**Background**

We are an integrator of inspection equipment for tiled walls in basins, tunnels and facades. We need a wall-climbing robot that holds on by suction. Each one is fitted to one customer's wall and carries that customer's instruments, so the load changes from site to site. Open tile joints make ordinary suction cups leak.

**Goals**

- Carry 11.5 kg. The acceptance load is six barbell plates of 1.5 kg, 120 mm across, and one of 2.5 kg, 150 mm across, all on the robot's front.
- Climb 10 m, in steps of 100 mm, at 0.4 m/min or more.
- Correct its heading by at least 12 degrees each way in one step.
- Hold 1.5 times its full weight, tether included, at every moment of a step. Take 0.5 as the friction on wet tile.
- Cross open joints 4 mm wide and 2 mm deep, steps of 4 mm, and local slopes of 4 degrees in any direction. Pass over 10 mm obstacles.
- A stop button on the ground halts all motion without releasing the wall.

**Constraints**

- At most 1.25 m high, 1.1 m wide and 270 mm off the wall with its load; at most 21 kg without load and tether.
- The ground station supplies 24 V DC at 80 A, air at 8 bar, and filtered water at 7 bar, 9 l/min and up to 20 °C.
- Water runs down the wall over the robot all the time.
- A safety rope from above catches a fall with up to 1.5 kN.
- Two robots a year. It is a middle-priced machine: cost counts, but tooling cannot be recovered, and our own technicians must be able to replace worn parts.

## Design

## What the wall and the weight ask

I estimate the robot at 16.5 kg, but the sum of its moving groups comes to 18.7 kg, so I size the grip for the heavier figure. With 11.5 kg of load that is 296 N, and 10 m of hanging tether adds about 51 N: 347 N in all. At a friction of 0.5, the feet must press with 694 N just to hold, and with 1,040 N for the factor of 1.5.

## Holding across an open joint

| Option | At the brief's limit | Result |
|---|---|---|
| Dry cup and pump | a joint crosses the rim twice, 16 mm²; air at sonic speed leaks about 190 l/min per foot | needs a large pump for each foot |
| Spinning water ring round a vacuum | the rim stands close to atmospheric pressure, so little drives a leak | chosen |

A 92 mm fan turns the water at 72 rev/s. The water follows at 0.83 of that speed, so the ring from radius 29 to 46 mm holds ½ × 1000 × 375² × (0.046² − 0.029²) = 90 kPa. The core gives 238 N and the ring 180 N, about 420 N a foot. The feed water's 1.5 kPa, out to the lip at radius 52 mm, takes back 13 N of it, so three feet press with 1,216 N.

Fan torque is about 0.4 N m. The 370 rpm/V motor gives 0.57 N m at 22 A.

A foam ring carries each foot. A softer lip inside it reaches 5 mm further, for a wall that lies back.

## Walking with two frames

Six legs with three joints each would need 18 drives. Two three-armed frames, one over the other, need eight: one slide, one turn and six lifts. One tripod holds while the other moves.

A small electric screw runs at 15 mm/s, so two strokes of 100 mm would take 13 s instead of 2, and the pace would fall to 0.26 m/min. Only the two ends of the stroke matter and air is at hand, so I use a 25 mm air cylinder with 100 mm of stroke. At 8 bar it gives 393 N out and 329 N in. Pulling up the outer half, about 9.3 kg, with the whole load on it takes 204 N. Pushing up the inner half with load and tether takes about 256 N.

## Landing without prising the robot off

Each foot has a twin-rod cylinder, 16 mm bore and 25 mm stroke. At 8 bar three landing feet would push with 965 N against 1,216 N of suction. A regulator therefore holds the lifts at 3 bar: 402 mm² × 0.3 = 121 N each.

The rods are the only guide. A third of the weight, 116 N, acts 92 mm below the cylinder's face and bends the two 8 mm rods to 106 MPa. The maker's limit for side load at that reach is still to be compared.

A raised foot can tilt by 5 degrees, which, with the lip's 5 mm of reach, brings its edge down by 10 mm. That leaves 15 mm of clearance.

## Rails, hub and steering

The worst case is one foot pulling with its full 420 N at 362 mm: 152 N m.

- **Rails:** two pairs of carriages, 50 mm apart, see about 1.7 kN each, with the direct pull and the weight, against 2.84 kN.
- **Hub:** a crossed-roller bearing with an 85 mm track sees 2 × 152 / 0.085 = 3.6 kN from the moment, and about 4 kN with pull and weight, against 29.5 kN static.
- **Steering:** a self-locking actuator pushes 188 N on a 105 mm lever. That is 19 N m even at 15 degrees. The tether asks for 7 N m at most, and one missing plate for 3.6 N m.

With the slide run out, the side feet would meet past 12 degrees, so the robot turns only with the slide in.

## Frames and straps

The arms are 64 × 20 mm aluminium with four staggered rows of slots, which also take the ties of any load. Where slots and back hollow coincide, two edge ribs of 5.5 × 20 mm carry the bending: 420 × 278 / 733 = 159 MPa, against a yield of about 275.

Each foot hangs in a steel strap of 24 × 4 mm. At its screw holes a full pull gives 210 × 58 / 52 = 234 MPa, against 355. A 3 mm strap would reach 416 MPa and yield.

## Water, heat and wet electrics

A diaphragm regulator in each foot keeps its reservoir 1.5 kPa above atmospheric pressure. The reservoir is a slim ring, so a foot fills with 105 ml: 4.2 s at 1.5 l/min.

The fan puts 181 W into the water and the motor 35 W. Under this vacuum water boils at 48 °C. A 2 mm bleed jet passes about 0.25 l/min however well the foot seals, which limits the rise to about 12 K. All incoming water first passes round the motor cover. The motor shares the vacuum, so its shaft needs no seal.

The controller sits in a gasketed case inside a bag, with its cables leaving downward. The water reducer and manifold sit lower than the fuse box and air valves.

## Making two a year

| Pieces | Material | Process | What it asks of the shape |
|---|---|---|---|
| Frames, slider | aluminium 6061-T6 | routed | rounded inside corners, pockets open to front or back |
| Posts, risers, nose block | aluminium 6061-T6 | milled | few set-ups |
| Foot housings, controller case, tether grip | PA12 | printed from powder | ways out for powder; motor well bored for O-rings |
| Straps, rod lug | steel S355, zinc plated | laser cut, bent | one thickness to a piece, 4 mm for the straps and 5 mm for the lug; holes clear of bends |
| Fan | aluminium 6061-T6 | turned, milled | straight blades |
| Motor and regulator covers, hub adapter | aluminium 6061-T6 | turned | fits cut in one chucking |
| Valve seat, poppet, eye bushes | brass, stainless steel, bronze | turned | bar sizes |
| Seals, diaphragm | nitrile foam and sheet | laser cut | flat rings and discs |

Rails, bearing, cylinders, actuator, motors, pumps and valves are bought.

## Lines, assembly and service

Each leg gets two power leads, a signal cable, a water tube and two air tubes. Looms to the outer frame are tied to saddles on the inner one, so that no stroke pulls on a plug. The tether hangs from a clamped grip.

Rails, slide cylinder and services go on the inner frame first. Slider, bearing and outer frame follow, then the legs. Each foot is built and pull-tested on the bench. Once the water valve's three ties are cut, two shoulder screws release it from its strap, and lever connectors part its power leads.

## Check against the brief

| Target | Verdict |
|---|---|
| 11.5 kg | met by the slide, 204 of 329 N in and 256 of 393 N out; whole robot to be tested |
| 10 m climb | met: the grip ends 10.8 m up, on a 12 m tether |
| 100 mm steps, 0.4 m/min | stroke met; 11.4 s a step gives 0.53 m/min before release time, to be tested |
| 12 degrees | met: 15 |
| Grip of 1.5 | 1.8 standing; **missed** at landing: the holding feet alone keep 1.2 until the others take hold. The lifts need a second pressure for landing: at 1 bar three feet push with 121 N. That leaves (1,216 − 121) × 0.5 / 347 = 1.58, but only 1.48 if the robot grows to its limit of 21 kg, 370 N with load and tether; the landing pressure must then stay below 0.88 bar. The suction, and whether the landing feet still move and seal, are to be tested. Where a second regulator and its valve go, and how that valve is switched when the terminal's plug has no pin left, is to be worked out |
| Joints, 4 mm steps | to be tested; the lip reaches 5 mm |
| 4 degree slopes | **missed**: 5 degrees about the axis across each arm, only foam about the other. Each foot needs a second tilt axis; what that takes from the 15 mm of clearance is to be worked out |
| 10 mm obstacles | met with one tilt axis: 15 mm, or 12 mm if the holding feet squeeze their foam down to the rim; with the second axis, to be worked out |
| Stop button | valves shut and hold the cylinders, the steering screw locks, suction runs on; how far the slide creeps on its trapped air is to be tested |
| Size | met as drawn: about 1.11 × 0.96 m over hanging connectors, of 1.25 × 1.1 m, and 238 mm off the wall, of 270 |
| 21 kg | 16.5 to 18.7 kg by estimate, without the changes named in this table; to be weighed with them |
| Electric supply | met: six fans draw 60 A, and pumps, valves and controls about 6 A more, of 80 |
| Air supply | met: the slide's heaviest stroke, 256 N on 491 mm², takes 5.2 bar of the 8, and the lifts take 3 |
| Water supply | 5.3 l/min of 9 with three feet filling and three sealed; of the 7 bar, tube and climb take 3.3 at most, which leaves 3.7 for the 3 bar reducer; the loss over open joints is to be tested |
| Water at 20 °C | about 32 °C in the foot; to be tested |
| Rope, 1.5 kN | the eyes hold: 20 × 6 mm of metal beside one shears at 19 kN. With the whole load on it, the outer half pulls 1.5 × (9.3 + 11.5) / (18.7 + 11.5) = 1.03 kN through the rod lug. A 4 mm lug would see about 500 MPa against 355 and bend until the carriages reach the rail stops, so it is 5 mm thick: 500 × (4/5)² = 320 MPa, to be confirmed by a test pull |
| Running water | **missed** at the lever connectors, foot boards and pump motors, which are open; the rest to be tested. The connectors need gel-filled boxes, the boards sealed cases and the pumps sealed motors; where all this fits on a foot that lifts and tilts, and the added weight, are to be worked out. The model below still lacks this protection and the two other changes named in this table, and all three hold up its release |
| Own technicians | a foot comes off by three valve ties, two screws, its leads and plugs and one water tube; changing its glued foam rings is to be tested |
| Cost | no piece needs a mould or die of its own; not costed: bought units, pieces and hours are to be priced before release |

Three weak spots stay open. If the supply fails, suction goes and only the rope holds; whether the buyer wants a standby supply on the ground is still to be asked. The lever connectors, foot boards and pump motors are in the open, where water reaches them. If the regulator drifts down to 0.5 kPa, the water warms by about 22 K, so a probe in each foot reports anything over 40 °C; whether the other tripod then takes hold before the water boils is to be tested.

design.py (build123d, millimetres) builds the pieces and their assembly, and ends with product, the parts list, where each made piece names the folder of its shop programs. Its other words: bodies: what moves as one, the first standing still; joins: how the copies of a body hold; joints: a tree, each at 0 in the pose drawn; stops: copies that meet at the end of a range; loops: pins that close a linkage; springs: their two ends; cables: drawn only; order: each copy with the way it comes from, and how far; show: about six seconds of the product at work; stands: false if it is held, hung or bolted down; mounted: what a wall, door or bench holds; yearly: how many are made in a year; spec: the ratings, loads, sizes and flows of such a product; turn: leaves its place by turning; drives: what moves each axis; tools: tool points with their payload. Part 1 of 5:

FILE: design.py
"""Six-footed wall climber with rotating-water suction units.

Two three-armed frames carry three feet each. An air cylinder slides one frame along the other, an actuator turns it,
and a twin-rod cylinder lifts each foot. The wall is the plane x = 0.
Frames and legs are built lying on the wall: Z is the height over it. On a leg, X points away from the hub.
"""
import math
from functools import cache

from build123d import *


UP, DOWN = (Align.CENTER, Align.CENTER, Align.MIN), (Align.CENTER, Align.CENTER, Align.MAX)
CLEAR = {3: 3.4, 4: 4.5, 5: 5.5}  # clearance holes, ISO 273
PITCH = {3: 0.5, 4: 0.7, 5: 0.8}
CORE = {3: 2.5, 4: 3.3, 5: 4.2}  # tap drills
PILOT = 2.3  # for 2.9 tapping screws
DRILL_TIP = 140
SEAT_PLAY = 0.1
LEAD_IN = 0.5

# Layout
HUB_HEIGHT = 780  # outer hub over the floor
HUB_OFFSET = 95  # inner hub over the outer, with the slide run out
FOOT_CIRCLE = 362
INNER_ARMS, OUTER_ARMS = (90, 210, 330), (30, 150, 270)
INNER_Z, OUTER_Z = 112, 192  # the frames' backs
SLIDE_STROKE, LIFT_STROKE, TURN_RANGE, TILT_RANGE = 100, 25, 15, 5

# Frames
FRAME_T, ARM_W = 20, 64
REBATE = 1  # seats of posts and rails
SLOT_W, SLOT_L, SLOT_PITCH, SLOT_FIRST, SLOT_END, SLOT_LEAST = 11, 48, 52, 76, 324, 16
SLOT_ROWS = (-21, -7, 7, 21)  # every other row is shifted by half a pitch
INNER_SLOTS = {90: (200, 200), 210: (100, 100), 330: (100, 100)}  # where the edge rows and the middle rows begin
OUTER_SLOTS = {30: (62, 118), 150: (62, 62), 270: (62, 62)}
HOLLOW_W, HOLLOW_DEEP = 50, 12  # in the arms' backs; the edge ribs keep their depth
INNER_HOLLOWS = {90: [(205, 258)], 210: [(185, 258)], 330: [(185, 258)]}  # from, to along each arm
OUTER_HOLLOWS = {30: [(48, 92), (123, 300)], 150: [(48, 300)], 270: [(48, 300)]}
CROTCH_R, CORNER_R, INSIDE_R, TIP_R = 60, 5, 10, 1
DECK_W, DECK_LOW, DECK_HIGH, DECK_TIP = 144, -158, 72, 135  # the inner frame's middle
DECK_WINDOWS = [(-36, 36, -150, -118), (-36, 36, -92, -56), (-44, 44, -44, -10), (-37, 37, 0, 74), (-34, 34, 84, 116), (-26, 26, 138, 184)]
DECK_HOLLOWS = [(-82, -50, -60, -16), (-68, -42, -92, -68), (-66, -42, -140, -116), (-67, -42, 20, 50), (50, 80, -70, -46), (42, 67, 8, 28), (42, 67, 42, 58)]  # in its back
DECK_HOLLOW_DEEP = 7
WINDOW_R = 6
HUB_PILOT = 30
TIE_HOLE, TIE_HOLE_R, HUB_TIES = 6, 50, (60, 120)
CAP_POCKET = (44, 36, 9)  # in the inner arms' backs; the regulator cap of a lifted, tilted foot enters by 6.5 at most
STRAP_STEP = (2, 6)  # in the inner arms' ends: long, deep; a lifted strap enters by 1 and 5
# The safety rope is tied through both eyes. A 30 kg fall of 100 mm pulls 1.4 kN; the 20 x 6 of metal beside one eye shears at 19 kN.
ROPE_EYE, ROPE_EYES, ROPE_CHAMFER = 12, ((-48, 84), (48, 84)), 1.5

# Twin-rod lift cylinder, 16 x 25
LIFT_T, LIFT_W, LIFT_L, LIFT_Z = 22, 58, 88, 128
LIFT_BORE, LIFT_ROD, LIFT_SPAN = 16, 8, 29
LIFT_PISTON, LIFT_PISTON_L = 35, 18  # over the body's front face
LIFT_PORTS, LIFT_HOLES, LIFT_EYE = (35, 76), (17, 51), 22  # M5 ports and threads, from the front face
LIFT_CROSS_HOLES = (4, 47, 29)  # spare mounting holes: diameter, span, from the front face
LIFT_GROOVE, LIFT_GROOVE_MOUTH, LIFT_GROOVE_X = 4.2, 2.6, LIFT_T / 2 - 2.3  # takes a round 4 mm switch
LIFT_SWITCH = (4, 18, LIFT_PISTON + LIFT_STROKE)  # diameter, length, from the front face: over the magnet of the raised piston
YOKE_W, YOKE_L, YOKE_T, YOKE_HOLES = 20, 56, 10, 46

# Post between arm and lift cylinder
POST_L, POST_T, POST_LIP, POST_SCREWS = 69, 20, 2, 40
POST_WINDOWS = [(20, 64, 7, 26), (20, 64, -26, -7)]
POST_HOLLOW, POST_HOLLOW_DEEP = (20, 42, -20, 20), 14  # thins the web between the cylinder's screws
POST_THREAD = 13
ARM_END = FOOT_CIRCLE - LIFT_T / 2
POST_HOLES = [LIFT_Z + h - (INNER_Z + FRAME_T - REBATE) for h in LIFT_HOLES]

# Profile rail, miniature size 12
RAIL_SPAN, RAIL_MID, RAIL_L, RAIL_W, RAIL_H, RAIL_PITCH, RAIL_HOLES = 108, -40, 200, 12, 8, 25, 8
RAIL_SINK, RAIL_THREAD = 4.5, 8
CARRIAGE_L, CARRIAGE_BLOCK, CARRIAGE_W, CARRIAGE_H, CARRIAGE_GAP = 34.7, 21.7, 27, 13, 3
CARRIAGE_HOLES, CARRIAGE_DEEP, CARRIAGE_SPAN = (20, 15), 3.5, 50
RAIL_Z = INNER_Z + FRAME_T - REBATE
STOP_L, STOP_W, STOP_SCREWS = 36, 10, 24
DECK_THREAD = 9  # M4 in the inner frame

# Slide cylinder, ISO 6432 25 x 100
SLIDE_Z, SLIDE_SHOULDER = 142, -101
SLIDE_BORE, SLIDE_TUBE, SLIDE_CAP_D, SLIDE_CAP_L, SLIDE_L = 25, 26.5, 30, 17, 164
SLIDE_NOSE, SLIDE_NOSE_PITCH, SLIDE_NOSE_L, SLIDE_NUT = 22, 1.5, 22, (32, 11)
SLIDE_ROD, SLIDE_ROD_PITCH, SLIDE_ROD_OUT, SLIDE_ROD_THREAD, SLIDE_EYE = 10, 1.25, 28, 22, 12
G18, G18_PITCH = 9.73, 0.907
REED_SIZE, REED_PLACES = (5, 6, 22), (-132, -32)  # over the piston's magnet at each end of its stroke
NOSE_W, NOSE_T, NOSE_FOOT, NOSE_BOSS, NOSE_H, NOSE_SCREWS, NOSE_R = 64, 11, 8, 32, 30, 52, 5
NOSE_HOLE, NOSE_SEAT = SLIDE_NOSE + 0.2, 5
NOSE_Z = INNER_Z + FRAME_T - NOSE_SEAT
TROUGH_W, TROUGH_L, TROUGH_Y, TROUGH_DEEP = 26, 256, -36, 6  # under the cylinder and the rod's nuts
NUT_POCKET, NUT_POCKET_Y = (34, 28, 10), -122  # the nose nut's corners clear its floor and the slider by 1.5
LUG_T, LUG_Y, LUG_EYE, LUG_HOLE = 5, -143, 18, 11
LUG_R, LUG_REACH, LUG_CORNER, LUG_THROAT, LUG_SCREWS = 5, 56, 16, 2, (19, 49)  # the cut corner passes the rail's stop

# Slider
SLIDER_Z, SLIDER_T, SLIDER_W = 162, 8, 144
SLIDER_LOW, SLIDER_CHIN = -45, -64
TONGUE_X, TONGUE_W, TONGUE_END = 26, 24, LUG_Y - LUG_T / 2  # it lies to one side of the rod and ends with the lug
APEX, APEX_ANGLE = (-57, 289), 30
APEX_R = SLIDER_W / 2 + APEX[0]
SLIDER_WINDOWS = [(-40, 40, 72, 94), (-32, 32, 102, 136), (-32, 12, 146, 168), (-40, -14, 190, 212)]
SLIDER_POCKETS, SLIDER_POCKET_DEEP = [(-67, -45, 50, 96), (45, 67, 50, 92), (-67, -37, 100, 184), (-67, -45, 188, 270)], 5  # in its back
SLIDER_SINK, SLIDER_CBORE = 4, 6.5
RISER_L, RISER_H, RISER_SLOT = 76, SLIDER_Z - RAIL_Z - CARRIAGE_H, (10, 56)

# Bolted crossed roller bearing 55 x 120 x 15
BEARING_BORE, BEARING_OD, BEARING_B, BEARING_TRACK, BEARING_ROLLER = 55, 120, 15, 85, 6
BEARING_PCI, BEARING_PCO, BEARING_HOLES, BEARING_SINK = 65, 105, 8, 5.4
BEARING_RECESS, BEARING_RELIEF, RELIEF_DEEP, SLIDER_BORE = 1, 92, 2, 84
BEARING_Z = SLIDER_Z + SLIDER_T - BEARING_RECESS
ADAPTER_D, ADAPTER_BORE, ADAPTER_SPIGOTS = 78, 22, (4, 6)
ADAPTER_SPIGOT, ADAPTER_PILOT = BEARING_BORE - 0.03, HUB_PILOT - 0.06
ADAPTER_T = OUTER_Z - BEARING_Z - BEARING_B

# Steering actuator
STEER_LEVER, STEER_Z = 105, 181
STEER_D, STEER_BARREL, STEER_ROD, STEER_ROD_L, STEER_EYE, STEER_EYE_T, STEER_PIN = 20, 206, 10, 130, 16, 6, 8
BUSH_D, BUSH_L, BUSH_BORE, BUSH_JOURNAL = 12, 6.2, 5.2, STEER_PIN - 0.05
BUSH_COLLAR = OUTER_Z - STEER_Z - STEER_EYE_T / 2

# Strap and its pivots
# Its section at the screws has 52 mm3: 195 MPa as a side foot takes over (193 N of pull, 86 N across), 235 MPa at a foot's full 420 N; S355 yields at 355.
STRAP_W, STRAP_T, STRAP_R, STRAP_SPAN, STRAP_TOP, STRAP_END = 24, 4, 6, 166, 92, 26
STRAP_SPARE_Z = 57  # a spare hole in each leg
PIVOT_Z, PIVOT_D, PIVOT_HOLE = 36, 6, 6.1
PIVOT_THREAD, PIVOT_THREAD_L, PIVOT_NECK, PIVOT_HEAD = 5, 8, (3.9, 2), (10, 4.5)
# One leg locates the foot, between a pad and a wave washer. The other floats on its shoulder and takes up the scatter of bending and printing.
PIVOT_FLOAT, WAVE_GAP, WAVE_WASHER = 1.5, 1, (6.4, 12, 0.5)  # DIN 137 B, 2.6 high when free
PIVOT_SEATS = (STRAP_SPAN / 2 - STRAP_T, STRAP_SPAN / 2 - STRAP_T - PIVOT_FLOAT)
PIVOT_SHOULDERS = (STRAP_T + WAVE_GAP, STRAP_T + 2 * PIVOT_FLOAT)
PIVOT_INSERT = (6.4, 9.5)  # its hole and length; the knurl is 7.1 across

# Foot housing
FOOT_D = 164
RIM_Z, TOP_Z, FOOT_EDGE, FOOT_WALL, FOOT_SKIN = 3, 48, 12, 3, 2
FLAT_Y, PAD_D, PAD_DEEP = PIVOT_SEATS[1], 14, 14
LEDGE_Z = PIVOT_Z - (PIVOT_Z - STRAP_END) * math.cos(math.radians(TILT_RANGE)) - STRAP_W / 2 * math.sin(math.radians(TILT_RANGE))
SEAL_OD, SEAL_ID, SEAL_T, SEAL_PLAY = 158, 128, 8, 0.3  # carries the foot
LIP_OD, LIP_ID, LIP_T, LIP_REACH = 120, 104, 15, 5  # drawn free: it reaches a wall that lies 5 back, and a flat wall squeezes it by a third
CHAMBER_D, CHAMBER_H, CEILING_T, CEILING_HOLE = 96, 14, 3, 26
CEILING_Z = RIM_Z + CHAMBER_H + CEILING_T
DRAINS, DRAIN_D, DRAIN_R = 12, 5, 24.5  # one of them always lies lower than the skirt's bore, so no water stands round the motor
TANK_R, TANK_FLOOR = 59, 12  # annular reservoir; with ducts, regulator and water ring, a foot fills with 105 ml
ORIFICES, ORIFICE_D, ORIFICE_Z = 8, 4, 14.5
# Fan and motor put 216 W into the water, which boils at 48 C under the vacuum. However well the foot seals, the regulator's 1.5 kPa drive 0.25 l/min
# from the chamber's rim through the bleed's jet, so the water warms by 13 K (22 K at 0.5 kPa). The jet lies beside the diaphragm, at its head in any attitude, and faces the wall.
BLEED_ANGLE, BLEED_R, JET_D, JET_Z = 170, 86, 2, 9
PROBE_R, PROBE_ANGLE, PROBE_SIZE, PROBE_WINDOW = 44, 225, (4, 30), 3  # the temperature probe's tip is wetted by the water ring
WELL_D, WELL_LEAD, WELL_COLLAR = 55, (0.9, 2.5), (42, 38.5)  # motor chamber, bored; 20 degree lead-ins for the O-rings
ORING_BORE, ORING_CORD, GROOVE_W = 51, 2.5, 3.4  # both rings are squeezed by a fifth
COVER_RING_Z, SKIRT_RING_Z = 42.3, 24.8
JACKET_R, JACKET_Z = 31, (30, 37.5)  # all the water passes round the motor cover's skirt
DUCTS, DUCT_D, DUCT_ENDS = 6, 5, ((29, 34), (56, 17.5))  # from jacket to reservoir, each in line with the well's mouth
FEED_D, FEED_ENDS = 7, ((29.5, 33.7), (60, 43))  # from jacket to regulator
LOBE_X, LOBE_D, LOBE_Z, LOBE_BLEND, LOBE_BLOCK = -76, 70, 28, 20, 35.5
INLET, INLET_INSERT, GALLERY_D, GALLERY_Z = (-50, 46), (7, 6), 4, 23.5
GALLERY_MOUTH, GALLERY_PLUG = 17, (5, 10)  # the gallery runs out under the lobe, where a drill clears it
GLUE_PLAY = 0.1
BREATHER, BREATHER_D = (36, 56), 4  # of the dry hollow
POWDER_HOLES, POWDER_D = 4, 10  # under the sealing ring
PLINTH_H, TUNNEL_W, TUNNEL_H = 4, 5, 2

# Fan and its motor, a 4010 outrunner
FAN_D, FAN_DISC, FAN_GAP, FAN_HUB, FAN_EYE = 92, 1.5, 2, 20, 40
BLADES, BLADE_T, BLADE_H, VANE_H, FAN_VENT, FAN_VENT_R = 8, 2, 7, 2.5, 5, 13
FAN_H, FAN_SINK = BLADE_H + FAN_DISC + VANE_H, (6.2, 1)
MOTOR_D, MOTOR_H, MOTOR_BASE, MOTOR_STATOR, MOTOR_STACK, MOTOR_DEEP = 46.4, 25, 39.9, 40, 10, 4
MOTOR_SHAFT, MOTOR_STUD, MOTOR_SEAT, MOTOR_PCD, FAN_PCD = 4, 5, 18, 25, 12
COVER_D, COVER_T, COVER_SPIGOT, COVER_PCD, COVER_PORT_R = 78, 3, 3, 71, 18
SKIRT_L, SKIRT_BORE, SKIRT_LAND = 27.5, 48.5, 2
LEAD_HOLE, LEAD_D, LEAD_PCD, SEAL_WASHER = 8, 2.4, 3.4, (3.2, 7, 0.5)
COVER_PORTS = {"pump": 45, "vent": 135, "sensor": 225, "leads": 315}
COVER_PILOT = WELL_D - 0.1
FAN_Z = RIM_Z + FAN_GAP
MOTOR_Z = TOP_Z - COVER_SPIGOT
FAN_TOP = MOTOR_Z - MOTOR_H - FAN_Z

# Water regulator
REG_D, REG_FLANGE, REG_PCD, REG_STEP, REG_DOME, REG_DOME_H, REG_DOME_R = 68, 3, 59, (52, 6), 48, 17, 7
REG_ROOM, REG_WALL, REG_NECK, REG_NECK_H, REG_NECK_BORE, REG_PITCH = 43, 3, 20, 27, 14, 1.5
CAP_D, CAP_H, CAP_Z, CAP_DEEP, CAP_THREAD, CAP_VENT = 28, 16, 68, 13, 10.5, 2
CAP_RECESS = (20, 1)
CAP_LOCK = 4  # set screw over the cap's mouth
DIAPHRAGM_T, DISC_D, DISC_T, DISC_BOSS, DISC_STUD = 1, 28, 2, (9.5, 3), (5, 2)
SEAT_Z, SEAT_AF, SEAT_HEAD, SEAT_THREAD, SEAT_PITCH, SEAT_L, SEAT_BORE = 40, 14, 3, 10, 1, 8, 4
SEAT_INSERT = (12, 9)
POPPET_STEM, POPPET_HEAD, POPPET_GUIDE, POPPET_LIFT = 2, 7.5, 4, 1.5
POPPET_SHOULDER, POPPET_FOOT, POPPET_FLOOR, POPPET_PLAY = 29, 16.5, 21, 0.3
# The setting spring's 7.3 N open the poppet against its own spring's 2 N and 3.8 N from 3 bar on the seat, so a dry foot primes.
# It shuts when 1.5 kPa stand on the diaphragm's 990 mm2; the reducer's 2.6 to 3.3 bar move that from 2.0 to 1.1 kPa.
POPPET_SPRING = dict(wire=0.5, outer=6.5, active_coils=5, free_length=12, fitted_length=POPPET_SHOULDER - POPPET_FLOOR)
SETTING_SPRING = dict(wire=1, outer=12, active_coils=9, free_length=40, fitted_length=CAP_Z + CAP_DEEP - TOP_Z - DIAPHRAGM_T - DISC_T)

# What each foot carries
PUMP_X, PUMP_W, PUMP_Y, PUMP_H, PUMP_HEAD, PUMP_TIE = 60, 32, (-17, 50), 32, 26, 18
PUMP_BELLY, PUMP_BELLY_Y, PUMP_HEEL, PUMP_LID = 46, (12, 21), 30, 5  # the head tapers from its belly to its heel and to its lid
PUMP_MOTOR_D, PUMP_MOTOR_L, PUMP_PORTS, PUMP_PORT_H, PUMP_PINS = 31, 38, ((-7, 37), (7, 37)), 8, ((-9, -9), (9, 9))
PUMP_SLOT, PUMP_SLOT_AT = (10, 3), (-35, 27)  # two vents in the motor's can: size; angle and height
PUMP_PORT_D, PUMP_PORT_PITCH, PUMP_SOCKET, TUBE_NUT = 8, 0.75, 6, (10.5, 9)  # compression ports for 4 mm tube
ESC_AT, ESC_SIZE, ESC_R, ESC_TIE, ESC_SEAT = (60, -39), (48, 30, 16), 7, -12, 10  # tie and seat count from its middle
ESC_POLES, ESC_LEAD_Z, ESC_LEAD_OUT = (8, -5), 6, (25, 21)  # plus and minus: across, high, and how far they run straight
FILM_T, FILM_STEP, FILM_PINCH = 0.5, 3, 9  # of a wrap: thickness, step between its sections, and how far its tie draws it in
CREASES = ((9, 9), (6, -7))  # two sets of creases: how many lie across a wrap, and the length in which they wander by a radian
# The sleeve's rows: place along it, from and to across, from and to in height, corner radius, depth of its creases
SLEEVE_ROWS = [(-27, -17, 17, 0, 19, 8, 1.5), (-3, -19, 18, 0, 22, 9, 1.5), (9, -21, 19, -2, 25, 11, 2), (21, -22, 19, -2, 25, 11, 2), (27, -21, 19, -2, 22, 10, 2), (33, -19, 17, 0, 15, 6, 1.5)]
SLEEVE_ARC = (-88, 268)  # its seam lies underneath
CLAMP_L, CLAMP_H, CLAMP_AXIS, CLAMP_PITCH, CLAMP_CHEEK, CLAMP_BORE = 18.5, 8.5, 2.7, 5.6, 1, (4, 11)  # compact lever connectors for 4 mm2
LEVER_W, LEVER_L, LEVER_BED, LEVER_AXLE = 4.8, 16, 2.5, (1.2, 3.6, -4)  # the axle: diameter, over the wires, from the mouth
HANGING = (  # each foot's two three-way connectors hang free on their leads: the middle of plus and of minus
    ((110, -80, 85), (88, -92, 71)), ((112, -79, 83), (109, -77, 110)), ((98, -151, 70), (42, -162, 56)),
    ((114, -76, 90), (92, -88, 76)), ((100, -75, 86), (105, -52, 112)), ((152, -80, 74), (101, -86, 84)),
)
PUMP_SPLICES = ((28, -50, 92), (28, -43, 107))  # two-way connectors on each pump's leads, by the strap
VALVE_SPLICES, SPLICED_LEGS = ((-66, -62, 70), (-73, -47, 69)), (1, 2)  # and on the water valve's leads of the lower left and lower right foot
VALVE_Y, VALVE_COIL, VALVE_Z, VALVE_PORT_Z, VALVE_L, VALVE_TIES = 101, (24, 24, 34), 47, 34, 56, (51, 62, 73)
VALVE_BOSS, VALVE_BOSS_SPAN = (8, 18), 28  # two spare mounting bosses
FOOT_BOARD, FOOT_BOARD_AT, FOOT_BOARD_HOLES, BOARD_T, BOSS_D = (44, 28), (-34, -52), ((-18, 10), (18, -10)), 1.6, 7
FOOT_PLUGS = {"signal": (-8.5, 9), "sensor": (3, 7), "fan and lift": (15.5, 8), "loads": (-14, -7.5), "power": (7, -9.5)}  # no two are alike
PLUG_H, POWER_PLUG_H, POWER_PITCH = 6, 10, 5
TIE_W, TIE_T, TIE_HEAD, TIE_TAIL = 3.6, 1.2, (5, 6, 4), 32
SADDLE_SIZE, SADDLE_FLOOR, SADDLE_ROOF = (16, 11, 9), 2.5, 7  # screwed mount for a cable tie
FITTING_H, FITTING_COLLAR = 14.5, 2.2  # push-in fitting, M5
ELBOW_AXIS, ELBOW_REACH = 13, 18.5  # push-in elbow, G1/8
SENSOR_H, VENT_D, VENT_H = 18, 12, 26

# Services behind the inner frame
UNITS = {  # each one's middle, the distance between its two screws, and the angle of the line through them; water lies below everything electric
    "fuses": (0, -60, 84, 0), "manifold": (-23, -104, 84, 0), "reducer": (65, -104, 52, 90),
    "terminal": (24, 37, 84, 90), "regulator": (66, -20, 36, 90), "distributor": (-50, 37, 52, 90),
}
UNIT_FOOT, UNIT_EAR, PORT_H = 4, 6, 3
FUSE_SIZE, FUSE_WAYS, FUSE_PITCH = (72, 56, 22), 7, 9
FUSE_LID, LID_WALL, LID_BARB = (68, 28, 9), 1.5, (20, 0.4, 1)
MANIFOLD_SIZE, MANIFOLD_PITCH, MANIFOLD_TUBE, WATER_AXIS = (74, 16, 18), 10, 8, 12
REDUCER_BODY, REDUCER_KNOB, REDUCER_H, REDUCER_REACH, REDUCER_ELBOW = (40, 28), (26, 18), 70, 34, (17, 24)
TERMINAL_BASE, AIR_VALVE, STATIONS, STATION_PITCH = (50, 72, 20), (104, 10, 31), ("slide", "inner lifts", "outer lifts", "selector"), 10.5
TERMINAL_INLETS, SILENCER, SILENCER_SPAN, TERMINAL_PLUG = 57, (12, 24), 32, (10, 16)
AIR_REGULATOR, AIR_BONNET, AIR_KNOB, AIR_PORTS = (50, 24, 20), (22, 42), (17, 16), (36, 12)
DISTRIBUTOR_SIZE, DISTRIBUTOR_PITCH = (44, 42, 18), 11

# Tether: 12 m in one length from the robot to its four plugs on the ground, drawn short
TETHER = {"water": (10, -16), "air": (6, -6), "signal": (4.5, 1), "minus": (7, 9), "plus": (7, 18)}  # diameter, place in the grip
TETHER_TIES, TETHER_D = ((205, 180, -168), (232, 272, -335), (262, 322, -490), (298, 440, -680)), 19.2  # from the outer hub's point on the wall
# The grip hangs it plumb from the front of the lower right arm: 51 N at 10 m of climb. The tubes are tied to the two leads, which bear 480 N.
GRIP_AT, GRIP_SIZE, GRIP_SCREWS, GRIP_THREAD, GRIP_LAND = (115, -72), (68, 52, 13), 58, 11, 7
GRIP_BITE, FLARE_R, FLARE_L = 0.3, 30, 18  # each jaw presses so far into the lines; the mouths flare by three diameters of the water tube
PLUG_AT, PLUG_SIZE, PLUG_POLES = (370, 620), (46, 64, 21), 21  # the power plug on the floor
END_PLACES = {"water": -76, "air": -56, "signal": -36}  # the other plugs beside it
WATER_PLUG, AIR_PLUG = dict(tube=10, flats=17, length=26, nipple=12), dict(tube=6, flats=13, length=20, nipple=8)
SIGNAL_PLUG = (15, 46)  # M12

# Controller case
CASE_Y, CASE_SIZE, CASE_R, CASE_WALL, CASE_SCREWS = 160, (62, 120, 36), 10, 2, 64
GROMMET_SIZE, GROMMET_R, GROMMET_Z, GROMMET_BITE = (38, 13, 6), 3, 25.5, 0.2
GROMMET_WAYS = {  # each cable's diameter and place
    "steering": (3, -15, 2.5), "minus": (2, -10.5, 2.5), "plus": (2, -6, 2.5), "tether": (TETHER["signal"][0], -1, 2.5),
    "slide in": (2.5, 4.5, 2.5), "valves": (3, 9.5, 2.5), "slide out": (2.5, 15, 2.5),
    **{foot: (3, 6 * k - 15, -2.5) for k, foot in enumerate(("top", "upper right", "lower right", "bottom", "lower left", "upper left"))},
}
CASE_TIE, GASKET_T, GASKET_GAP, WEEP_D = 142, 1.5, 1, 3
USB_WINDOW, HOOD_SILL = (14, 10), 3  # the sill under the window presses the gasket all round
TRAY_H, TRAY_FLOOR, PILLAR_D, HOOD_EDGE = 10, 2.5, 9, 6
MAIN_BOARD, MAIN_BOARD_HOLES = (54, 110), (44, 100)
PLUG_ROWS = (("power", "valves"), ("steering", "slide ends"), ("lower right", "bottom"), ("upper right", "lower left"), ("top", "upper left"), ("tether",))
MAIN_PLUGS = {name: (x, -45 + 7 * row) for row, pair in enumerate(PLUG_ROWS) for name, x in zip(pair, (-8.5, 8.5))}

# The controller's wrap
WRAP_ROWS = [  # place along the case, from and to across, height over the arm, corner radius, depth of its creases
    (-57, -35, 34, 43, 14, 3), (-39, -34, 34, 40, 12, 3), (-9, -33, 33, 39, 11, 2.5), (0, -33, 34, 44, 15, 3), (9, -34, 35, 49, 18, 3), (15, -34, 35, 49, 18, 3), (27, -33, 35, 45, 17, 3),
    (42, -33, 34, 41, 13, 3), (54, -32, 33, 39, 12, 2), (60, -31, 31, 37, 14, 2), (66, -27, 27, 33, 15, 2), (72, -20, 17, 28, 13, 1.5), (78, -4, 0, 22, 1.5, 0)]
WRAP_ARC = (18, 180)  # on one side its hem rides over the top loom

# Looms of six lines, one to each leg
LOOM_Y, LOOM_GAP, LOOM_PITCH = -23.5, 3.6, 4.2  # behind each arm
LOOM_TIES = (244, 180, 244, 180, 180)  # along the arms; the bottom loom hangs free from the deck to its post
LOOM_BOW = (135, 30, 140)  # the upper left loom's slack for slide and turn: along its arm, behind it, and where it joins it
LOOM_D, LEADS_D = 12.6, 8  # a loom, and its three electric lines alone, tied round
SIDE_ANCHORS, LOW_ANCHOR, POST_ANCHOR = (35, 56), (-53, -151, -15), 54  # saddles: y on the deck's sides; x, y and angle on its back; along the post
BUNDLE_TIES = ((-84, -218, 102), (-58, -345, 116))  # round the bottom loom, from the inner hub's point on the wall

# Test load
PLATE_PLACES = (235, 245, 245, 245, 245, 256)  # along each arm; on the upright arms they hang lower in their ties
PLATE_BORE, PLATE_TIE = 25.5, 60
SMALL_PLATE = dict(d=120, t=20, rim=9, hub=44, recess=2)
LARGE_PLATE = dict(d=150, t=22, rim=10, hub=50, recess=2.5)
HOOK_L, HOOK_WIRE, HOOK_WIDE, HOOK_EYE, HOOK_LOW, HOOK_TIP = 40, 4, 20, 6, 6.6, 22  # DIN 5299 C
EYE_R, EYE_WIRE, EYE_COLLAR = 8, 4, 3


def polar(r, angle):
    return r * math.cos(math.radians(angle)), r * math.sin(math.radians(angle))


def ring_of(d, count, start=0):
    return [polar(d / 2, start + k * 360 / count) for k in range(count)]


def grid(dx, dy, x=0, y=0):
    return [(x + i * dx / 2, y + j * dy / 2) for i in (-1, 1) for j in (-1, 1)]


def turned(points, rounds=()):
    """A piece turned about Z from its half section (r, z); rounds: (corner, radius)."""
    with BuildPart() as body:
        with BuildSketch(Plane.XZ) as section:
            with BuildLine():
                Polyline(*points, close=True)
            make_face()
            for corner, radius in rounds:
                fillet(section.vertices().sort_by_distance((*corner, 0))[0], radius)
        revolve(axis=Axis.Z)
    return body.part


def drilled_depth(size, thread):
    return thread + 4 * PITCH[size]


@cache
def tapped_hole(size, thread):
    """A blind tapped hole down from z = 0: the thread, the core hole under it and the drill's point."""
    core, depth = CORE[size] / 2, drilled_depth(size, thread)
    return turned([(0, 0), (size / 2, 0), (size / 2, -thread), (core, -thread), (core, -depth), (0, -depth - core / math.tan(math.radians(DRILL_TIP / 2)))])


def windows(rows, radius):
    with BuildSketch() as sketch:
        for x0, x1, y0, y1 in rows:
            with Locations(((x0 + x1) / 2, (y0 + y1) / 2)):
                RectangleRounded(x1 - x0, y1 - y0, radius)
    return sketch.sketch


# ---------------------------------------------------------------- frames

GRIP_HOLES = [(GRIP_AT[0] + s * GRIP_SCREWS / 2, GRIP_AT[1]) for s in (-1, 1)]


def slot_list(angle):
    """(row, from, to) of the lightening slots along the arm at that angle; they leave a land for each screw of the tether grip."""
    starts, found = {**INNER_SLOTS, **OUTER_SLOTS}[angle], []
    lands = [Vector(hole).rotate(Axis.Z, -angle) for hole in GRIP_HOLES]
    for k, row in enumerate(SLOT_ROWS):
        for n in range(6):
            middle = SLOT_FIRST + (n + k % 2 / 2) * SLOT_PITCH
            begin, end = max(middle - SLOT_L / 2, starts[abs(row) < SLOT_W]), min(middle + SLOT_L / 2, SLOT_END)
            begin = max([begin] + [round(land.X) + GRIP_LAND for land in lands if begin < land.X < end and abs(land.Y - row) < SLOT_W / 2])
            if end - begin >= SLOT_LEAST:
                found.append((row, begin, end))
    return found


def arm_slots(arms):
    with BuildSketch() as sketch:
        for angle in arms:
            for row, begin, end in slot_list(angle):
                with Locations(Rot(0, 0, angle) * Pos((begin + end) / 2, row)):
                    SlotOverall(end - begin, SLOT_W)
    return sketch.sketch


def arm_hollows(arms):
    with BuildSketch() as sketch:
        for angle, hollows in arms.items():
            for begin, end in hollows:
                with Locations(Rot(0, 0, angle) * Pos((begin + end) / 2, 0)):
                    RectangleRounded(end - begin, HOLLOW_W, WINDOW_R)
    return sketch.sketch


def post_holes(arms):
    return [tuple((Rot(0, 0, a) * Pos(ARM_END - POST_T / 2, s * POST_SCREWS / 2)).position)[:2] for a in arms for s in (-1, 1)]


def post_seats(arms):
    with BuildSketch() as sketch:
        with Locations(*[Rot(0, 0, a) * Pos(ARM_END - SEAT_PLAY, 0) for a in arms]):
            Rectangle(2 * POST_T, ARM_W + POST_T)
    return sketch.sketch


def outer_outline():
    with BuildSketch() as sketch:
        with Locations(*[Rot(0, 0, a) for a in OUTER_ARMS]):
            Rectangle(ARM_END, ARM_W, align=(Align.MIN, Align.CENTER))
        fillet([v for v in sketch.vertices() if Vector(v).length < ARM_W], CROTCH_R)
        fillet([v for v in sketch.vertices() if Vector(v).length > ARM_END], TIP_R)
    return sketch.sketch


STEER_PIVOT = polar(STEER_LEVER, OUTER_ARMS[0])
HUB_SCREWS = ring_of(BEARING_PCI, BEARING_HOLES)
HUB_TIE_HOLES = [polar(TIE_HOLE_R, a) for a in HUB_TIES]


def make_outer_frame():
    with BuildPart() as frame:
        extrude(outer_outline(), FRAME_T)
        extrude(arm_slots(OUTER_ARMS), FRAME_T, mode=Mode.SUBTRACT)
        extrude(arm_hollows(OUTER_HOLLOWS), HOLLOW_DEEP, mode=Mode.SUBTRACT)
        extrude(post_seats(OUTER_ARMS), REBATE, mode=Mode.SUBTRACT)
        with Locations(Rot(180, 0, 0)):
            CounterSinkHole(HUB_PILOT / 2, HUB_PILOT / 2 + LEAD_IN, counter_sink_angle=90)
        with Locations(*HUB_SCREWS, *post_holes(OUTER_ARMS), STEER_PIVOT):
            Hole(CLEAR[5] / 2)
        with Locations(*HUB_TIE_HOLES):
            Hole(TIE_HOLE / 2)
    return frame.part


def inner_outline():
    side = [(DECK_W / 2, DECK_LOW), (DECK_W / 2, DECK_HIGH), (ARM_W / 2, DECK_TIP)]
    with BuildSketch() as sketch:
        Polygon(*side, *[(-x, y) for x, y in side[::-1]], align=None)
        with Locations(*[Rot(0, 0, a) for a in INNER_ARMS]):
            Rectangle(ARM_END, ARM_W, align=(Align.MIN, Align.CENTER))
        fillet([v for v in sketch.vertices() if Vector(v).length < -DECK_LOW], INSIDE_R)
        fillet([v for v in sketch.vertices() if abs(v.Y - DECK_LOW) < 1], CORNER_R)
        fillet([v for v in sketch.vertices() if Vector(v).length > ARM_END], TIP_R)
    return sketch.sketch


RAIL_XS = (-RAIL_SPAN / 2, RAIL_SPAN / 2)
RAIL_SCREWS = [(x, RAIL_MID + (k - (RAIL_HOLES - 1) / 2) * RAIL_PITCH) for x in RAIL_XS for k in range(RAIL_HOLES)]
STOPS = grid(RAIL_SPAN, RAIL_L + STOP_W + 2 * SEAT_PLAY, 0, RAIL_MID)
STOP_HOLES = [(x + s * STOP_SCREWS / 2, y) for x, y in STOPS for s in (-1, 1)]
NOSE_Y = SLIDE_SHOULDER - NOSE_T / 2
NOSE_HOLES = [(s * NOSE_SCREWS / 2, NOSE_Y) for s in (-1, 1)]
UNIT_HOLES = [(x + dx, y + dy) for x, y, span, angle in UNITS.values() for dx, dy in ring_of(span, 2, angle)]
CASE_HOLES = [(0, CASE_Y + s * CASE_SCREWS / 2) for s in (-1, 1)]
DECK_SADDLES = [  # of the looms to the upper right, upper left and bottom leg, which leave along Y
    *[Plane((s * DECK_W / 2, y, FRAME_T / 2), x_dir=(0, s, 0), z_dir=(s, 0, 0)).location for s, y in zip((1, -1), SIDE_ANCHORS)],
    Pos(*LOW_ANCHOR[:2]) * Rot(0, 0, LOW_ANCHOR[2]) * Rot(180, 0, 0),
]


# Pockets in the deck's front: width, length, corner radius, x, y, depth
DECK_POCKETS = {
    "seat of the nose block": (NOSE_W + 2 * CORNER_R + 2, NOSE_T + SEAT_PLAY, CORNER_R, 0, NOSE_Y, NOSE_SEAT),
    "trough": (TROUGH_W, TROUGH_L, CORNER_R, 0, TROUGH_Y, TROUGH_DEEP),
    "pocket of the nose nut": (*NUT_POCKET[:2], CORNER_R, 0, NUT_POCKET_Y, NUT_POCKET[2]),
}


def rail_seats():
    with BuildSketch() as sketch:
        with Locations(*[(x, RAIL_MID) for x in RAIL_XS]):
            SlotCenterToCenter(RAIL_L + 2, RAIL_W + SEAT_PLAY, rotation=90)
    return sketch.sketch


def make_inner_frame():
    front = Plane.XY.offset(FRAME_T)
    with BuildPart() as frame:
        extrude(inner_outline(), FRAME_T)
        extrude(arm_slots(INNER_ARMS), FRAME_T, mode=Mode.SUBTRACT)
        extrude(arm_hollows(INNER_HOLLOWS), HOLLOW_DEEP, mode=Mode.SUBTRACT)
        extrude(windows(DECK_WINDOWS, WINDOW_R), FRAME_T, mode=Mode.SUBTRACT)
        extrude(windows(DECK_HOLLOWS, WINDOW_R), DECK_HOLLOW_DEEP, mode=Mode.SUBTRACT)
        extrude(front * post_seats(INNER_ARMS), -REBATE, mode=Mode.SUBTRACT)
        extrude(front * rail_seats(), -REBATE, mode=Mode.SUBTRACT)
        for w, l, r, x, y, depth in DECK_POCKETS.values():
            with BuildSketch(front):
                with Locations((x, y)):
                    RectangleRounded(w, l, r)
            extrude(amount=-depth, mode=Mode.SUBTRACT)
        with BuildSketch():
            with PolarLocations(FOOT_CIRCLE + LOBE_X, len(INNER_ARMS), INNER_ARMS[0]):
                RectangleRounded(*CAP_POCKET[:2], WINDOW_R)
        extrude(amount=CAP_POCKET[2], mode=Mode.SUBTRACT)
        with PolarLocations(ARM_END, len(INNER_ARMS), INNER_ARMS[0]):
            Box(2 * STRAP_STEP[0], 2 * ARM_W, STRAP_STEP[1], align=UP, mode=Mode.SUBTRACT)
        fillet(frame.edges(Select.LAST).filter_by(Axis.Z).group_by(Axis.Z)[0], TIP_R)
        with Locations(*[Location((x, y, z), (turn, 0, 0)) for x, y in ROPE_EYES for z, turn in ((FRAME_T, 0), (0, 180))]):
            CounterSinkHole(ROPE_EYE / 2, ROPE_EYE / 2 + ROPE_CHAMFER, counter_sink_angle=90)
        with Locations(*post_holes(INNER_ARMS)):
            Hole(CLEAR[5] / 2)
        with Locations(*[Location((x, y, 0), (180, 0, 0)) for x, y in UNIT_HOLES + CASE_HOLES], *DECK_SADDLES):
            add(tapped_hole(4, DECK_THREAD), mode=Mode.SUBTRACT)
        with Locations(*[(x, y, FRAME_T - REBATE) for x, y in RAIL_SCREWS]):
            add(tapped_hole(3, RAIL_THREAD), mode=Mode.SUBTRACT)
        with Locations(*[(x, y, FRAME_T) for x, y in STOP_HOLES], *[(x, y, FRAME_T - NOSE_SEAT) for x, y in NOSE_HOLES]):
            add(tapped_hole(4, DECK_THREAD), mode=Mode.SUBTRACT)
        with Locations(*[(x, y, FRAME_T) for x, y in GRIP_HOLES]):
            add(tapped_hole(4, GRIP_THREAD), mode=Mode.SUBTRACT)
    return frame.part


def post_outline():
    with BuildSketch() as sketch:
        Rectangle(POST_L, ARM_W, align=(Align.MIN, Align.CENTER))
        fillet(sketch.vertices().group_by(Axis.X)[-1], 2)
    return sketch.sketch


POST_SADDLE = Plane((POST_ANCHOR, -ARM_W / 2, POST_T / 2), x_dir=(1, 0, 0), z_dir=(0, -1, 0)).location
POST_BAR = ARM_W / 2 - POST_WINDOWS[0][3]


def make_post():
    """The end x = 0 stands on the arm; the cylinder lies between the two lips."""
    with BuildPart() as post:
        extrude(post_outline(), POST_T + POST_LIP)
        with Locations((POST_L / 2, 0, POST_T)):
            Box(2 * POST_L, LIFT_W + SEAT_PLAY, POST_LIP, align=UP, mode=Mode.SUBTRACT)
        chamfer(post.edges().filter_by(Axis.X).group_by(Axis.Z)[-1].sort_by(Axis.Y)[1:3], LEAD_IN)
        extrude(windows(POST_WINDOWS, CORNER_R), POST_T, mode=Mode.SUBTRACT)
        extrude(Pos(0, 0, POST_T) * windows([POST_HOLLOW], CORNER_R), -POST_HOLLOW_DEEP, mode=Mode.SUBTRACT)
        with Locations(*[(x, 0) for x in POST_HOLES]):
            Hole(CLEAR[5] / 2)
        with Locations(*[Location((0, s * POST_SCREWS / 2, POST_T / 2), (0, -90, 0)) for s in (-1, 1)]):
            add(tapped_hole(5, POST_THREAD), mode=Mode.SUBTRACT)
        with Locations(POST_SADDLE):
            Cylinder(4 / 2, POST_BAR, align=DOWN, mode=Mode.SUBTRACT)  # M4
    return post.part


# ---------------------------------------------------------------- slide and turn

CARRIAGES = grid(RAIL_SPAN, CARRIAGE_SPAN)
CARRIAGE_SCREWS = [p for x, y in CARRIAGES for p in grid(*CARRIAGE_HOLES, x, y)]
RISER_HOLES = [p for s in (-1, 1) for p in grid(*CARRIAGE_HOLES, 0, s * CARRIAGE_SPAN / 2)]
RING_SCREWS = ring_of(BEARING_PCO, BEARING_HOLES)
TONGUE_SIDES = (TONGUE_X - TONGUE_W / 2, TONGUE_X + TONGUE_W / 2)
TONGUE_SCREWS = [(TONGUE_X, TONGUE_END + y) for y in LUG_SCREWS]


def slider_outline():
    half, (near, far) = SLIDER_W / 2, TONGUE_SIDES
    tip = APEX[1] + APEX_R / math.tan(math.radians(APEX_ANGLE / 2))
    knee = tip - SLIDER_W / math.tan(math.radians(APEX_ANGLE))
    tongue = [(near, SLIDER_CHIN), (near, TONGUE_END), (far, TONGUE_END), (far, SLIDER_CHIN)]
    with BuildSketch() as sketch:
        Polygon(*tongue, (half, SLIDER_LOW), (half, knee), (-half, tip), (-half, SLIDER_LOW), (-far, SLIDER_CHIN), align=None)
        fillet(sketch.vertices().sort_by(Axis.Y)[-1], APEX_R)
        fillet([v for v in sketch.vertices() if TONGUE_END + 1 < v.Y < knee + 1], INSIDE_R)
        fillet(sketch.vertices().group_by(Axis.Y)[0], 3)
    return sketch.sketch


def make_slider():
    with BuildPart() as slider:
        extrude(slider_outline(), SLIDER_T)
        extrude(windows(SLIDER_WINDOWS, CORNER_R), SLIDER_T, mode=Mode.SUBTRACT)
        extrude(windows(SLIDER_POCKETS, CORNER_R), SLIDER_POCKET_DEEP, mode=Mode.SUBTRACT)
        with Locations((0, 0, SLIDER_T)):
            Cylinder((BEARING_OD + SEAT_PLAY) / 2, BEARING_RECESS, align=DOWN, mode=Mode.SUBTRACT)
            Cone((BEARING_OD + SEAT_PLAY) / 2, (BEARING_OD + SEAT_PLAY) / 2 + 0.3, 0.3, align=DOWN, mode=Mode.SUBTRACT)
            CounterBoreHole(SLIDER_BORE / 2, BEARING_RELIEF / 2, RELIEF_DEEP)  # the step clears the turning ring and its seal
            with Locations(*CARRIAGE_SCREWS):
                CounterBoreHole(CLEAR[3] / 2, SLIDER_CBORE / 2, SLIDER_SINK)
            with Locations(*RING_SCREWS):
                Hole(5 / 2)  # M5
            with Locations(APEX):
                Hole(CLEAR[5] / 2)
            with Locations(*TONGUE_SCREWS):
                Hole(4 / 2)  # M4
    return slider.part


def riser_sketches():
    with BuildSketch() as outline:
        RectangleRounded(CARRIAGE_W, RISER_L, 2)
    with BuildSketch() as slot:
        SlotOverall(RISER_SLOT[1], RISER_SLOT[0], rotation=90)
    return outline.sketch, slot.sketch


def make_riser():
    outline, slot = riser_sketches()
    with BuildPart() as riser:
        extrude(outline, RISER_H)
        extrude(slot, RISER_H, mode=Mode.SUBTRACT)
        with Locations(*RISER_HOLES):
            Hole(CLEAR[3] / 2)
    return riser.part


def make_rail_stop():
    with BuildPart() as stop:
        Box(STOP_L, STOP_W, STOP_W, align=UP)
        with GridLocations(STOP_SCREWS, 0, 2, 1):
            Hole(CLEAR[4] / 2)
    return stop.part


def nose_outline():
    low, high = NOSE_Z - SLIDE_Z, NOSE_Z - SLIDE_Z + NOSE_H
    with BuildSketch() as sketch:
        with Locations((0, low)):
            Rectangle(NOSE_W, NOSE_FOOT, align=(Align.CENTER, Align.MIN))
            Rectangle(NOSE_BOSS, NOSE_H, align=(Align.CENTER, Align.MIN))
        fillet([v for v in sketch.vertices() if abs(v.X) < NOSE_BOSS / 2 + 1 and low + 1 < v.Y < high + 1], NOSE_R)
    return sketch.sketch


def make_nose_block():
    """The cylinder's nose, M22 x 1.5 to ISO 6432, passes through along Z and is clamped by its nut."""
    with BuildPart() as block:
        extrude(nose_outline(), NOSE_T)
        with Locations((0, 0, NOSE_T)):
            Hole(NOSE_HOLE / 2)
        with Locations(*[Location((x, 0, NOSE_T / 2), (90, 0, 0)) for x, _ in NOSE_HOLES]):
            Hole(CLEAR[4] / 2)
    return block.part


LUG_DROP = SLIDER_Z - SLIDE_Z


def lug_outline(top=0):
    """Seen along the rod: a leg down from the tongue, and an arm across to the eye."""
    (near, far), low, high = TONGUE_SIDES, -LUG_DROP - LUG_EYE / 2, LUG_EYE / 2 - LUG_DROP
    with BuildSketch() as sketch:
        Polygon((0, low), (far - LUG_CORNER, low), (far, low + LUG_CORNER), (far, top), (near, top), (near, high), (0, high), align=None)
        fillet(sketch.vertices().sort_by_distance((near, high, 0))[0], LUG_THROAT)
        with Locations((0, -LUG_DROP)):
            Circle(LUG_EYE / 2)
    return sketch.sketch


def make_rod_lug():
    """An angle under the slider's tongue; the origin is in line with its outer corner, over the rod. The slide's 393 N stress it to 120 MPa, and the 1.03 kN of a caught fall to 320."""
    with BuildPart() as lug:
        with BuildSketch(Plane.YZ) as side:
            Polygon((0, 0), (0, -2 * LUG_DROP), (LUG_T, -2 * LUG_DROP), (LUG_T, -LUG_T), (LUG_REACH, -LUG_T), (LUG_REACH, 0), align=None)
            fillet(side.vertices().sort_by_distance((LUG_T, -LUG_T, 0))[0], LUG_R)
            fillet(side.vertices().sort_by_distance((0, 0, 0))[0], LUG_R + LUG_T)
        extrude(amount=SLIDER_W / 2, both=True)
        extrude(Plane.XZ * lug_outline(), -LUG_REACH, mode=Mode.INTERSECT)
        with Locations(Location((0, 0, -LUG_DROP), (90, 0, 0))):
            Hole(LUG_HOLE / 2)
        with Locations(*[(TONGUE_X, y) for y in LUG_SCREWS]):
            Hole(CLEAR[4] / 2)
    return lug.part


def adapter_section():
    (low, high), c = ADAPTER_SPIGOTS, LEAD_IN
    ring, pilot, rim, bore = ADAPTER_SPIGOT / 2, ADAPTER_PILOT / 2, ADAPTER_D / 2, ADAPTER_BORE / 2
    top = ADAPTER_T + high
    return [(bore, -low), (ring - c, -low), (ring, c - low), (ring, 0), (rim - c, 0), (rim, c), (rim, ADAPTER_T - c), (rim - c, ADAPTER_T),
            (pilot, ADAPTER_T), (pilot, top - c), (pilot - c, top), (bore, top)]


def make_hub_adapter():
    with BuildPart() as adapter:
        add(turned(adapter_section()))
        with Locations(*HUB_SCREWS):
            Hole(CLEAR[5] / 2)
    return adapter.part

def bush_section():
    journal, top, c = BUSH_JOURNAL / 2, BUSH_COLLAR + BUSH_L, 0.3
    return [(BUSH_BORE / 2, 0), (BUSH_D / 2, 0), (BUSH_D / 2, BUSH_COLLAR), (journal, BUSH_COLLAR), (journal, top - c), (journal - c, top), (BUSH_BORE / 2, top)]


def make_eye_bush():
    return turned(bush_section())


# ---------------------------------------------------------------- foot

def make_strap():
    half, inner = STRAP_SPAN / 2, STRAP_SPAN / 2 - STRAP_T
    with BuildPart() as strap:
        with BuildSketch(Plane.YZ) as side:
            Polygon((half, STRAP_END), (half, STRAP_TOP), (-half, STRAP_TOP), (-half, STRAP_END), (-inner, STRAP_END),
                    (-inner, STRAP_TOP - STRAP_T), (inner, STRAP_TOP - STRAP_T), (inner, STRAP_END), align=None)
            fillet(side.vertices().group_by(Axis.Y)[1], STRAP_R)
            fillet(side.vertices().group_by(Axis.Y)[-1], STRAP_R + STRAP_T)
        extrude(amount=STRAP_W / 2, both=True)
        with GridLocations(0, YOKE_HOLES, 1, 2):
            Hole(CLEAR[4] / 2)
        with Locations(Location((0, 0, PIVOT_Z), (90, 0, 0))):
            Hole(PIVOT_HOLE / 2)
        with Locations(Location((0, 0, STRAP_SPARE_Z), (90, 0, 0))):
            Hole(CLEAR[4] / 2)
    return strap.part


def flipped(point):
    return Vector(point.X, -point.Y)


def foot_skin():
    """The housing's outside: a drum with a lobe for the regulator, and a flat for each leg of the strap."""
    far, near, lobe = FOOT_D / 2 + LOBE_BLEND, LOBE_D / 2 + LOBE_BLEND, Vector(LOBE_X, 0)
    x = (far ** 2 - near ** 2 + LOBE_X ** 2) / (2 * LOBE_X)
    blend = Vector(x, math.sqrt(far ** 2 - x ** 2))
    on_drum, on_lobe = blend * (FOOT_D / 2 / far), lobe + (blend - lobe) * (LOBE_D / 2 / near)
    with BuildPart() as skin:
        with BuildSketch(Plane.XY.offset(LOBE_Z)):
            with BuildLine():
                ThreePointArc(on_drum, (FOOT_D / 2, 0), flipped(on_drum))
                RadiusArc(flipped(on_drum), flipped(on_lobe), -LOBE_BLEND)
                ThreePointArc(flipped(on_lobe), (LOBE_X - LOBE_D / 2, 0), on_lobe)
                RadiusArc(on_lobe, on_drum, -LOBE_BLEND)
            make_face()
        extrude(amount=TOP_Z - LOBE_Z)
        fillet(skin.edges().group_by(Axis.Z)[-1], FOOT_EDGE)
        with Locations((LOBE_X, 0, LOBE_BLOCK)):
            Cylinder(REG_D / 2, TOP_Z - LOBE_BLOCK, align=UP)  # seat of the diaphragm
            Cylinder(SEAT_THREAD, LOBE_BLOCK - POPPET_FOOT + POPPET_LIFT + FOOT_WALL, align=DOWN)  # round the poppet
        add(turned([(0, RIM_Z), (FOOT_D / 2 - 1, RIM_Z), (FOOT_D / 2, RIM_Z + 1), (FOOT_D / 2, LOBE_Z), (0, LOBE_Z)]))
        with Locations(*[(0, s * (FLAT_Y + FOOT_EDGE), LEDGE_Z) for s in (-1, 1)]):
            Box(FOOT_D, 2 * FOOT_EDGE, TOP_Z, align=UP, mode=Mode.SUBTRACT)
    return skin.part


PIVOTS = [Location((0, 0, PIVOT_Z), (-90 * s, 0, 0)) for s in (1, -1)]  # Z points out through each leg of the strap
PIVOT_FACES = [p * Pos(0, 0, seat) for p, seat in zip(PIVOTS, PIVOT_SEATS)]
COVER_SCREWS = ring_of(COVER_PCD, 4, 45)
REG_SCREWS = ring_of(REG_PCD, 4, 45)
FOOT_BOARD_SCREWS = [(FOOT_BOARD_AT[0] + x, FOOT_BOARD_AT[1] + y) for x, y in FOOT_BOARD_HOLES]
GALLERY = Plane((LOBE_X, 0, GALLERY_Z), z_dir=(INLET[0] - LOBE_X, INLET[1], 0))
GALLERY_L = math.dist(INLET, (LOBE_X, 0))
SHELF_Z = TOP_Z + PLINTH_H
ESC_SEAT_AT = (ESC_AT[0] + ESC_TIE, ESC_AT[1])
JET_AT, PROBE_AT = polar(BLEED_R, BLEED_ANGLE), polar(PROBE_R, PROBE_ANGLE)
BLEED = Plane((*JET_AT, ORIFICE_Z), z_dir=(*polar(-1, BLEED_ANGLE), 0))  # Z runs from the jet to the chamber


def passages(ends, angles):
    """The planes at which straight, sloping passages begin, and their length; ends: (r, z) twice."""
    (r0, z0), (r1, z1) = ends
    return [Plane((*polar(r0, a), z0), z_dir=(*polar(r1 - r0, a), z1 - z0)) for a in angles], math.dist(*ends)


WATER_WAYS = [(DUCT_D, *passages(DUCT_ENDS, [(k + 0.5) * 360 / DUCTS for k in range(DUCTS)])), (FEED_D, *passages(FEED_ENDS, [180]))]


def dry_hollow():
    """The empty room between the skin and the wetted core, less the sleeves and bosses that stand in it."""
    outer, roof, floor, (collar_r, collar_z), jacket = FOOT_D / 2 - FOOT_SKIN, TOP_Z - FOOT_SKIN, SEAL_T + FOOT_WALL, WELL_COLLAR, JACKET_R + FOOT_SKIN
    tank_in, tank_out, tank_top = CHAMBER_D / 2 + FOOT_WALL - FOOT_SKIN, TANK_R + FOOT_SKIN, CEILING_Z + FOOT_SKIN
    with BuildPart() as hollow:
        add(turned([(tank_out, floor + FOOT_WALL), (tank_out + FOOT_WALL, floor), (outer, floor), (outer, roof), (collar_r, roof), (collar_r, collar_z), (jacket, collar_z),
                    (jacket, CEILING_Z), (tank_in, CEILING_Z), (tank_in, tank_top), (tank_out, tank_top)], [((outer, roof), FOOT_EDGE - FOOT_SKIN)]))
        Box(FOOT_D, 2 * (FLAT_Y - FOOT_WALL), 2 * TOP_Z, mode=Mode.INTERSECT)
        with Locations((LOBE_X, 0, LOBE_BLOCK)):
            Cylinder(LOBE_D / 2 - FOOT_SKIN, LOBE_BLOCK - LOBE_Z - FOOT_SKIN, align=DOWN)
            Cylinder(LOBE_D / 2, TOP_Z, align=UP, mode=Mode.SUBTRACT)
            Cylinder(SEAT_THREAD, TOP_Z, align=DOWN, mode=Mode.SUBTRACT)
        with Locations(*[p * Pos(0, 0, FLAT_Y) for p in PIVOTS]):
            Cylinder(PAD_D / 2, PAD_DEEP, align=DOWN, mode=Mode.SUBTRACT)
        for d, starts, length in WATER_WAYS:
            with Locations(*starts):
                Cylinder(d / 2 + FOOT_SKIN, length, align=UP, mode=Mode.SUBTRACT)
        with Locations(GALLERY.offset(-GALLERY_MOUTH)):
            Cylinder(GALLERY_D / 2 + FOOT_WALL, GALLERY_MOUTH + GALLERY_L, align=UP, mode=Mode.SUBTRACT)
        with Locations((*INLET, GALLERY_Z - 6)):
            Cylinder(INLET_INSERT[0] / 2 + FOOT_WALL, TOP_Z, align=UP, mode=Mode.SUBTRACT)
        with Locations(*[(x, y, TOP_Z - 9) for x, y in FOOT_BOARD_SCREWS]):
            Cylinder(BOSS_D / 2, 9, align=UP, mode=Mode.SUBTRACT)
        with Locations(PROBE_AT):
            Cylinder(PROBE_SIZE[0] / 2 + FOOT_WALL, TOP_Z, align=UP, mode=Mode.SUBTRACT)
    return hollow.part


def well_section():
    """The motor chamber, with the water jacket between the lands of the two O-rings."""
    r, (flare, rise), (low, high) = WELL_D / 2, WELL_LEAD, JACKET_Z
    return [(0, CEILING_Z), (r, CEILING_Z), (r, low - rise), (r + flare, low), (JACKET_R, low), (JACKET_R, high), (r, high + 1.5), (r, TOP_Z - rise), (r + flare, TOP_Z), (0, TOP_Z)]
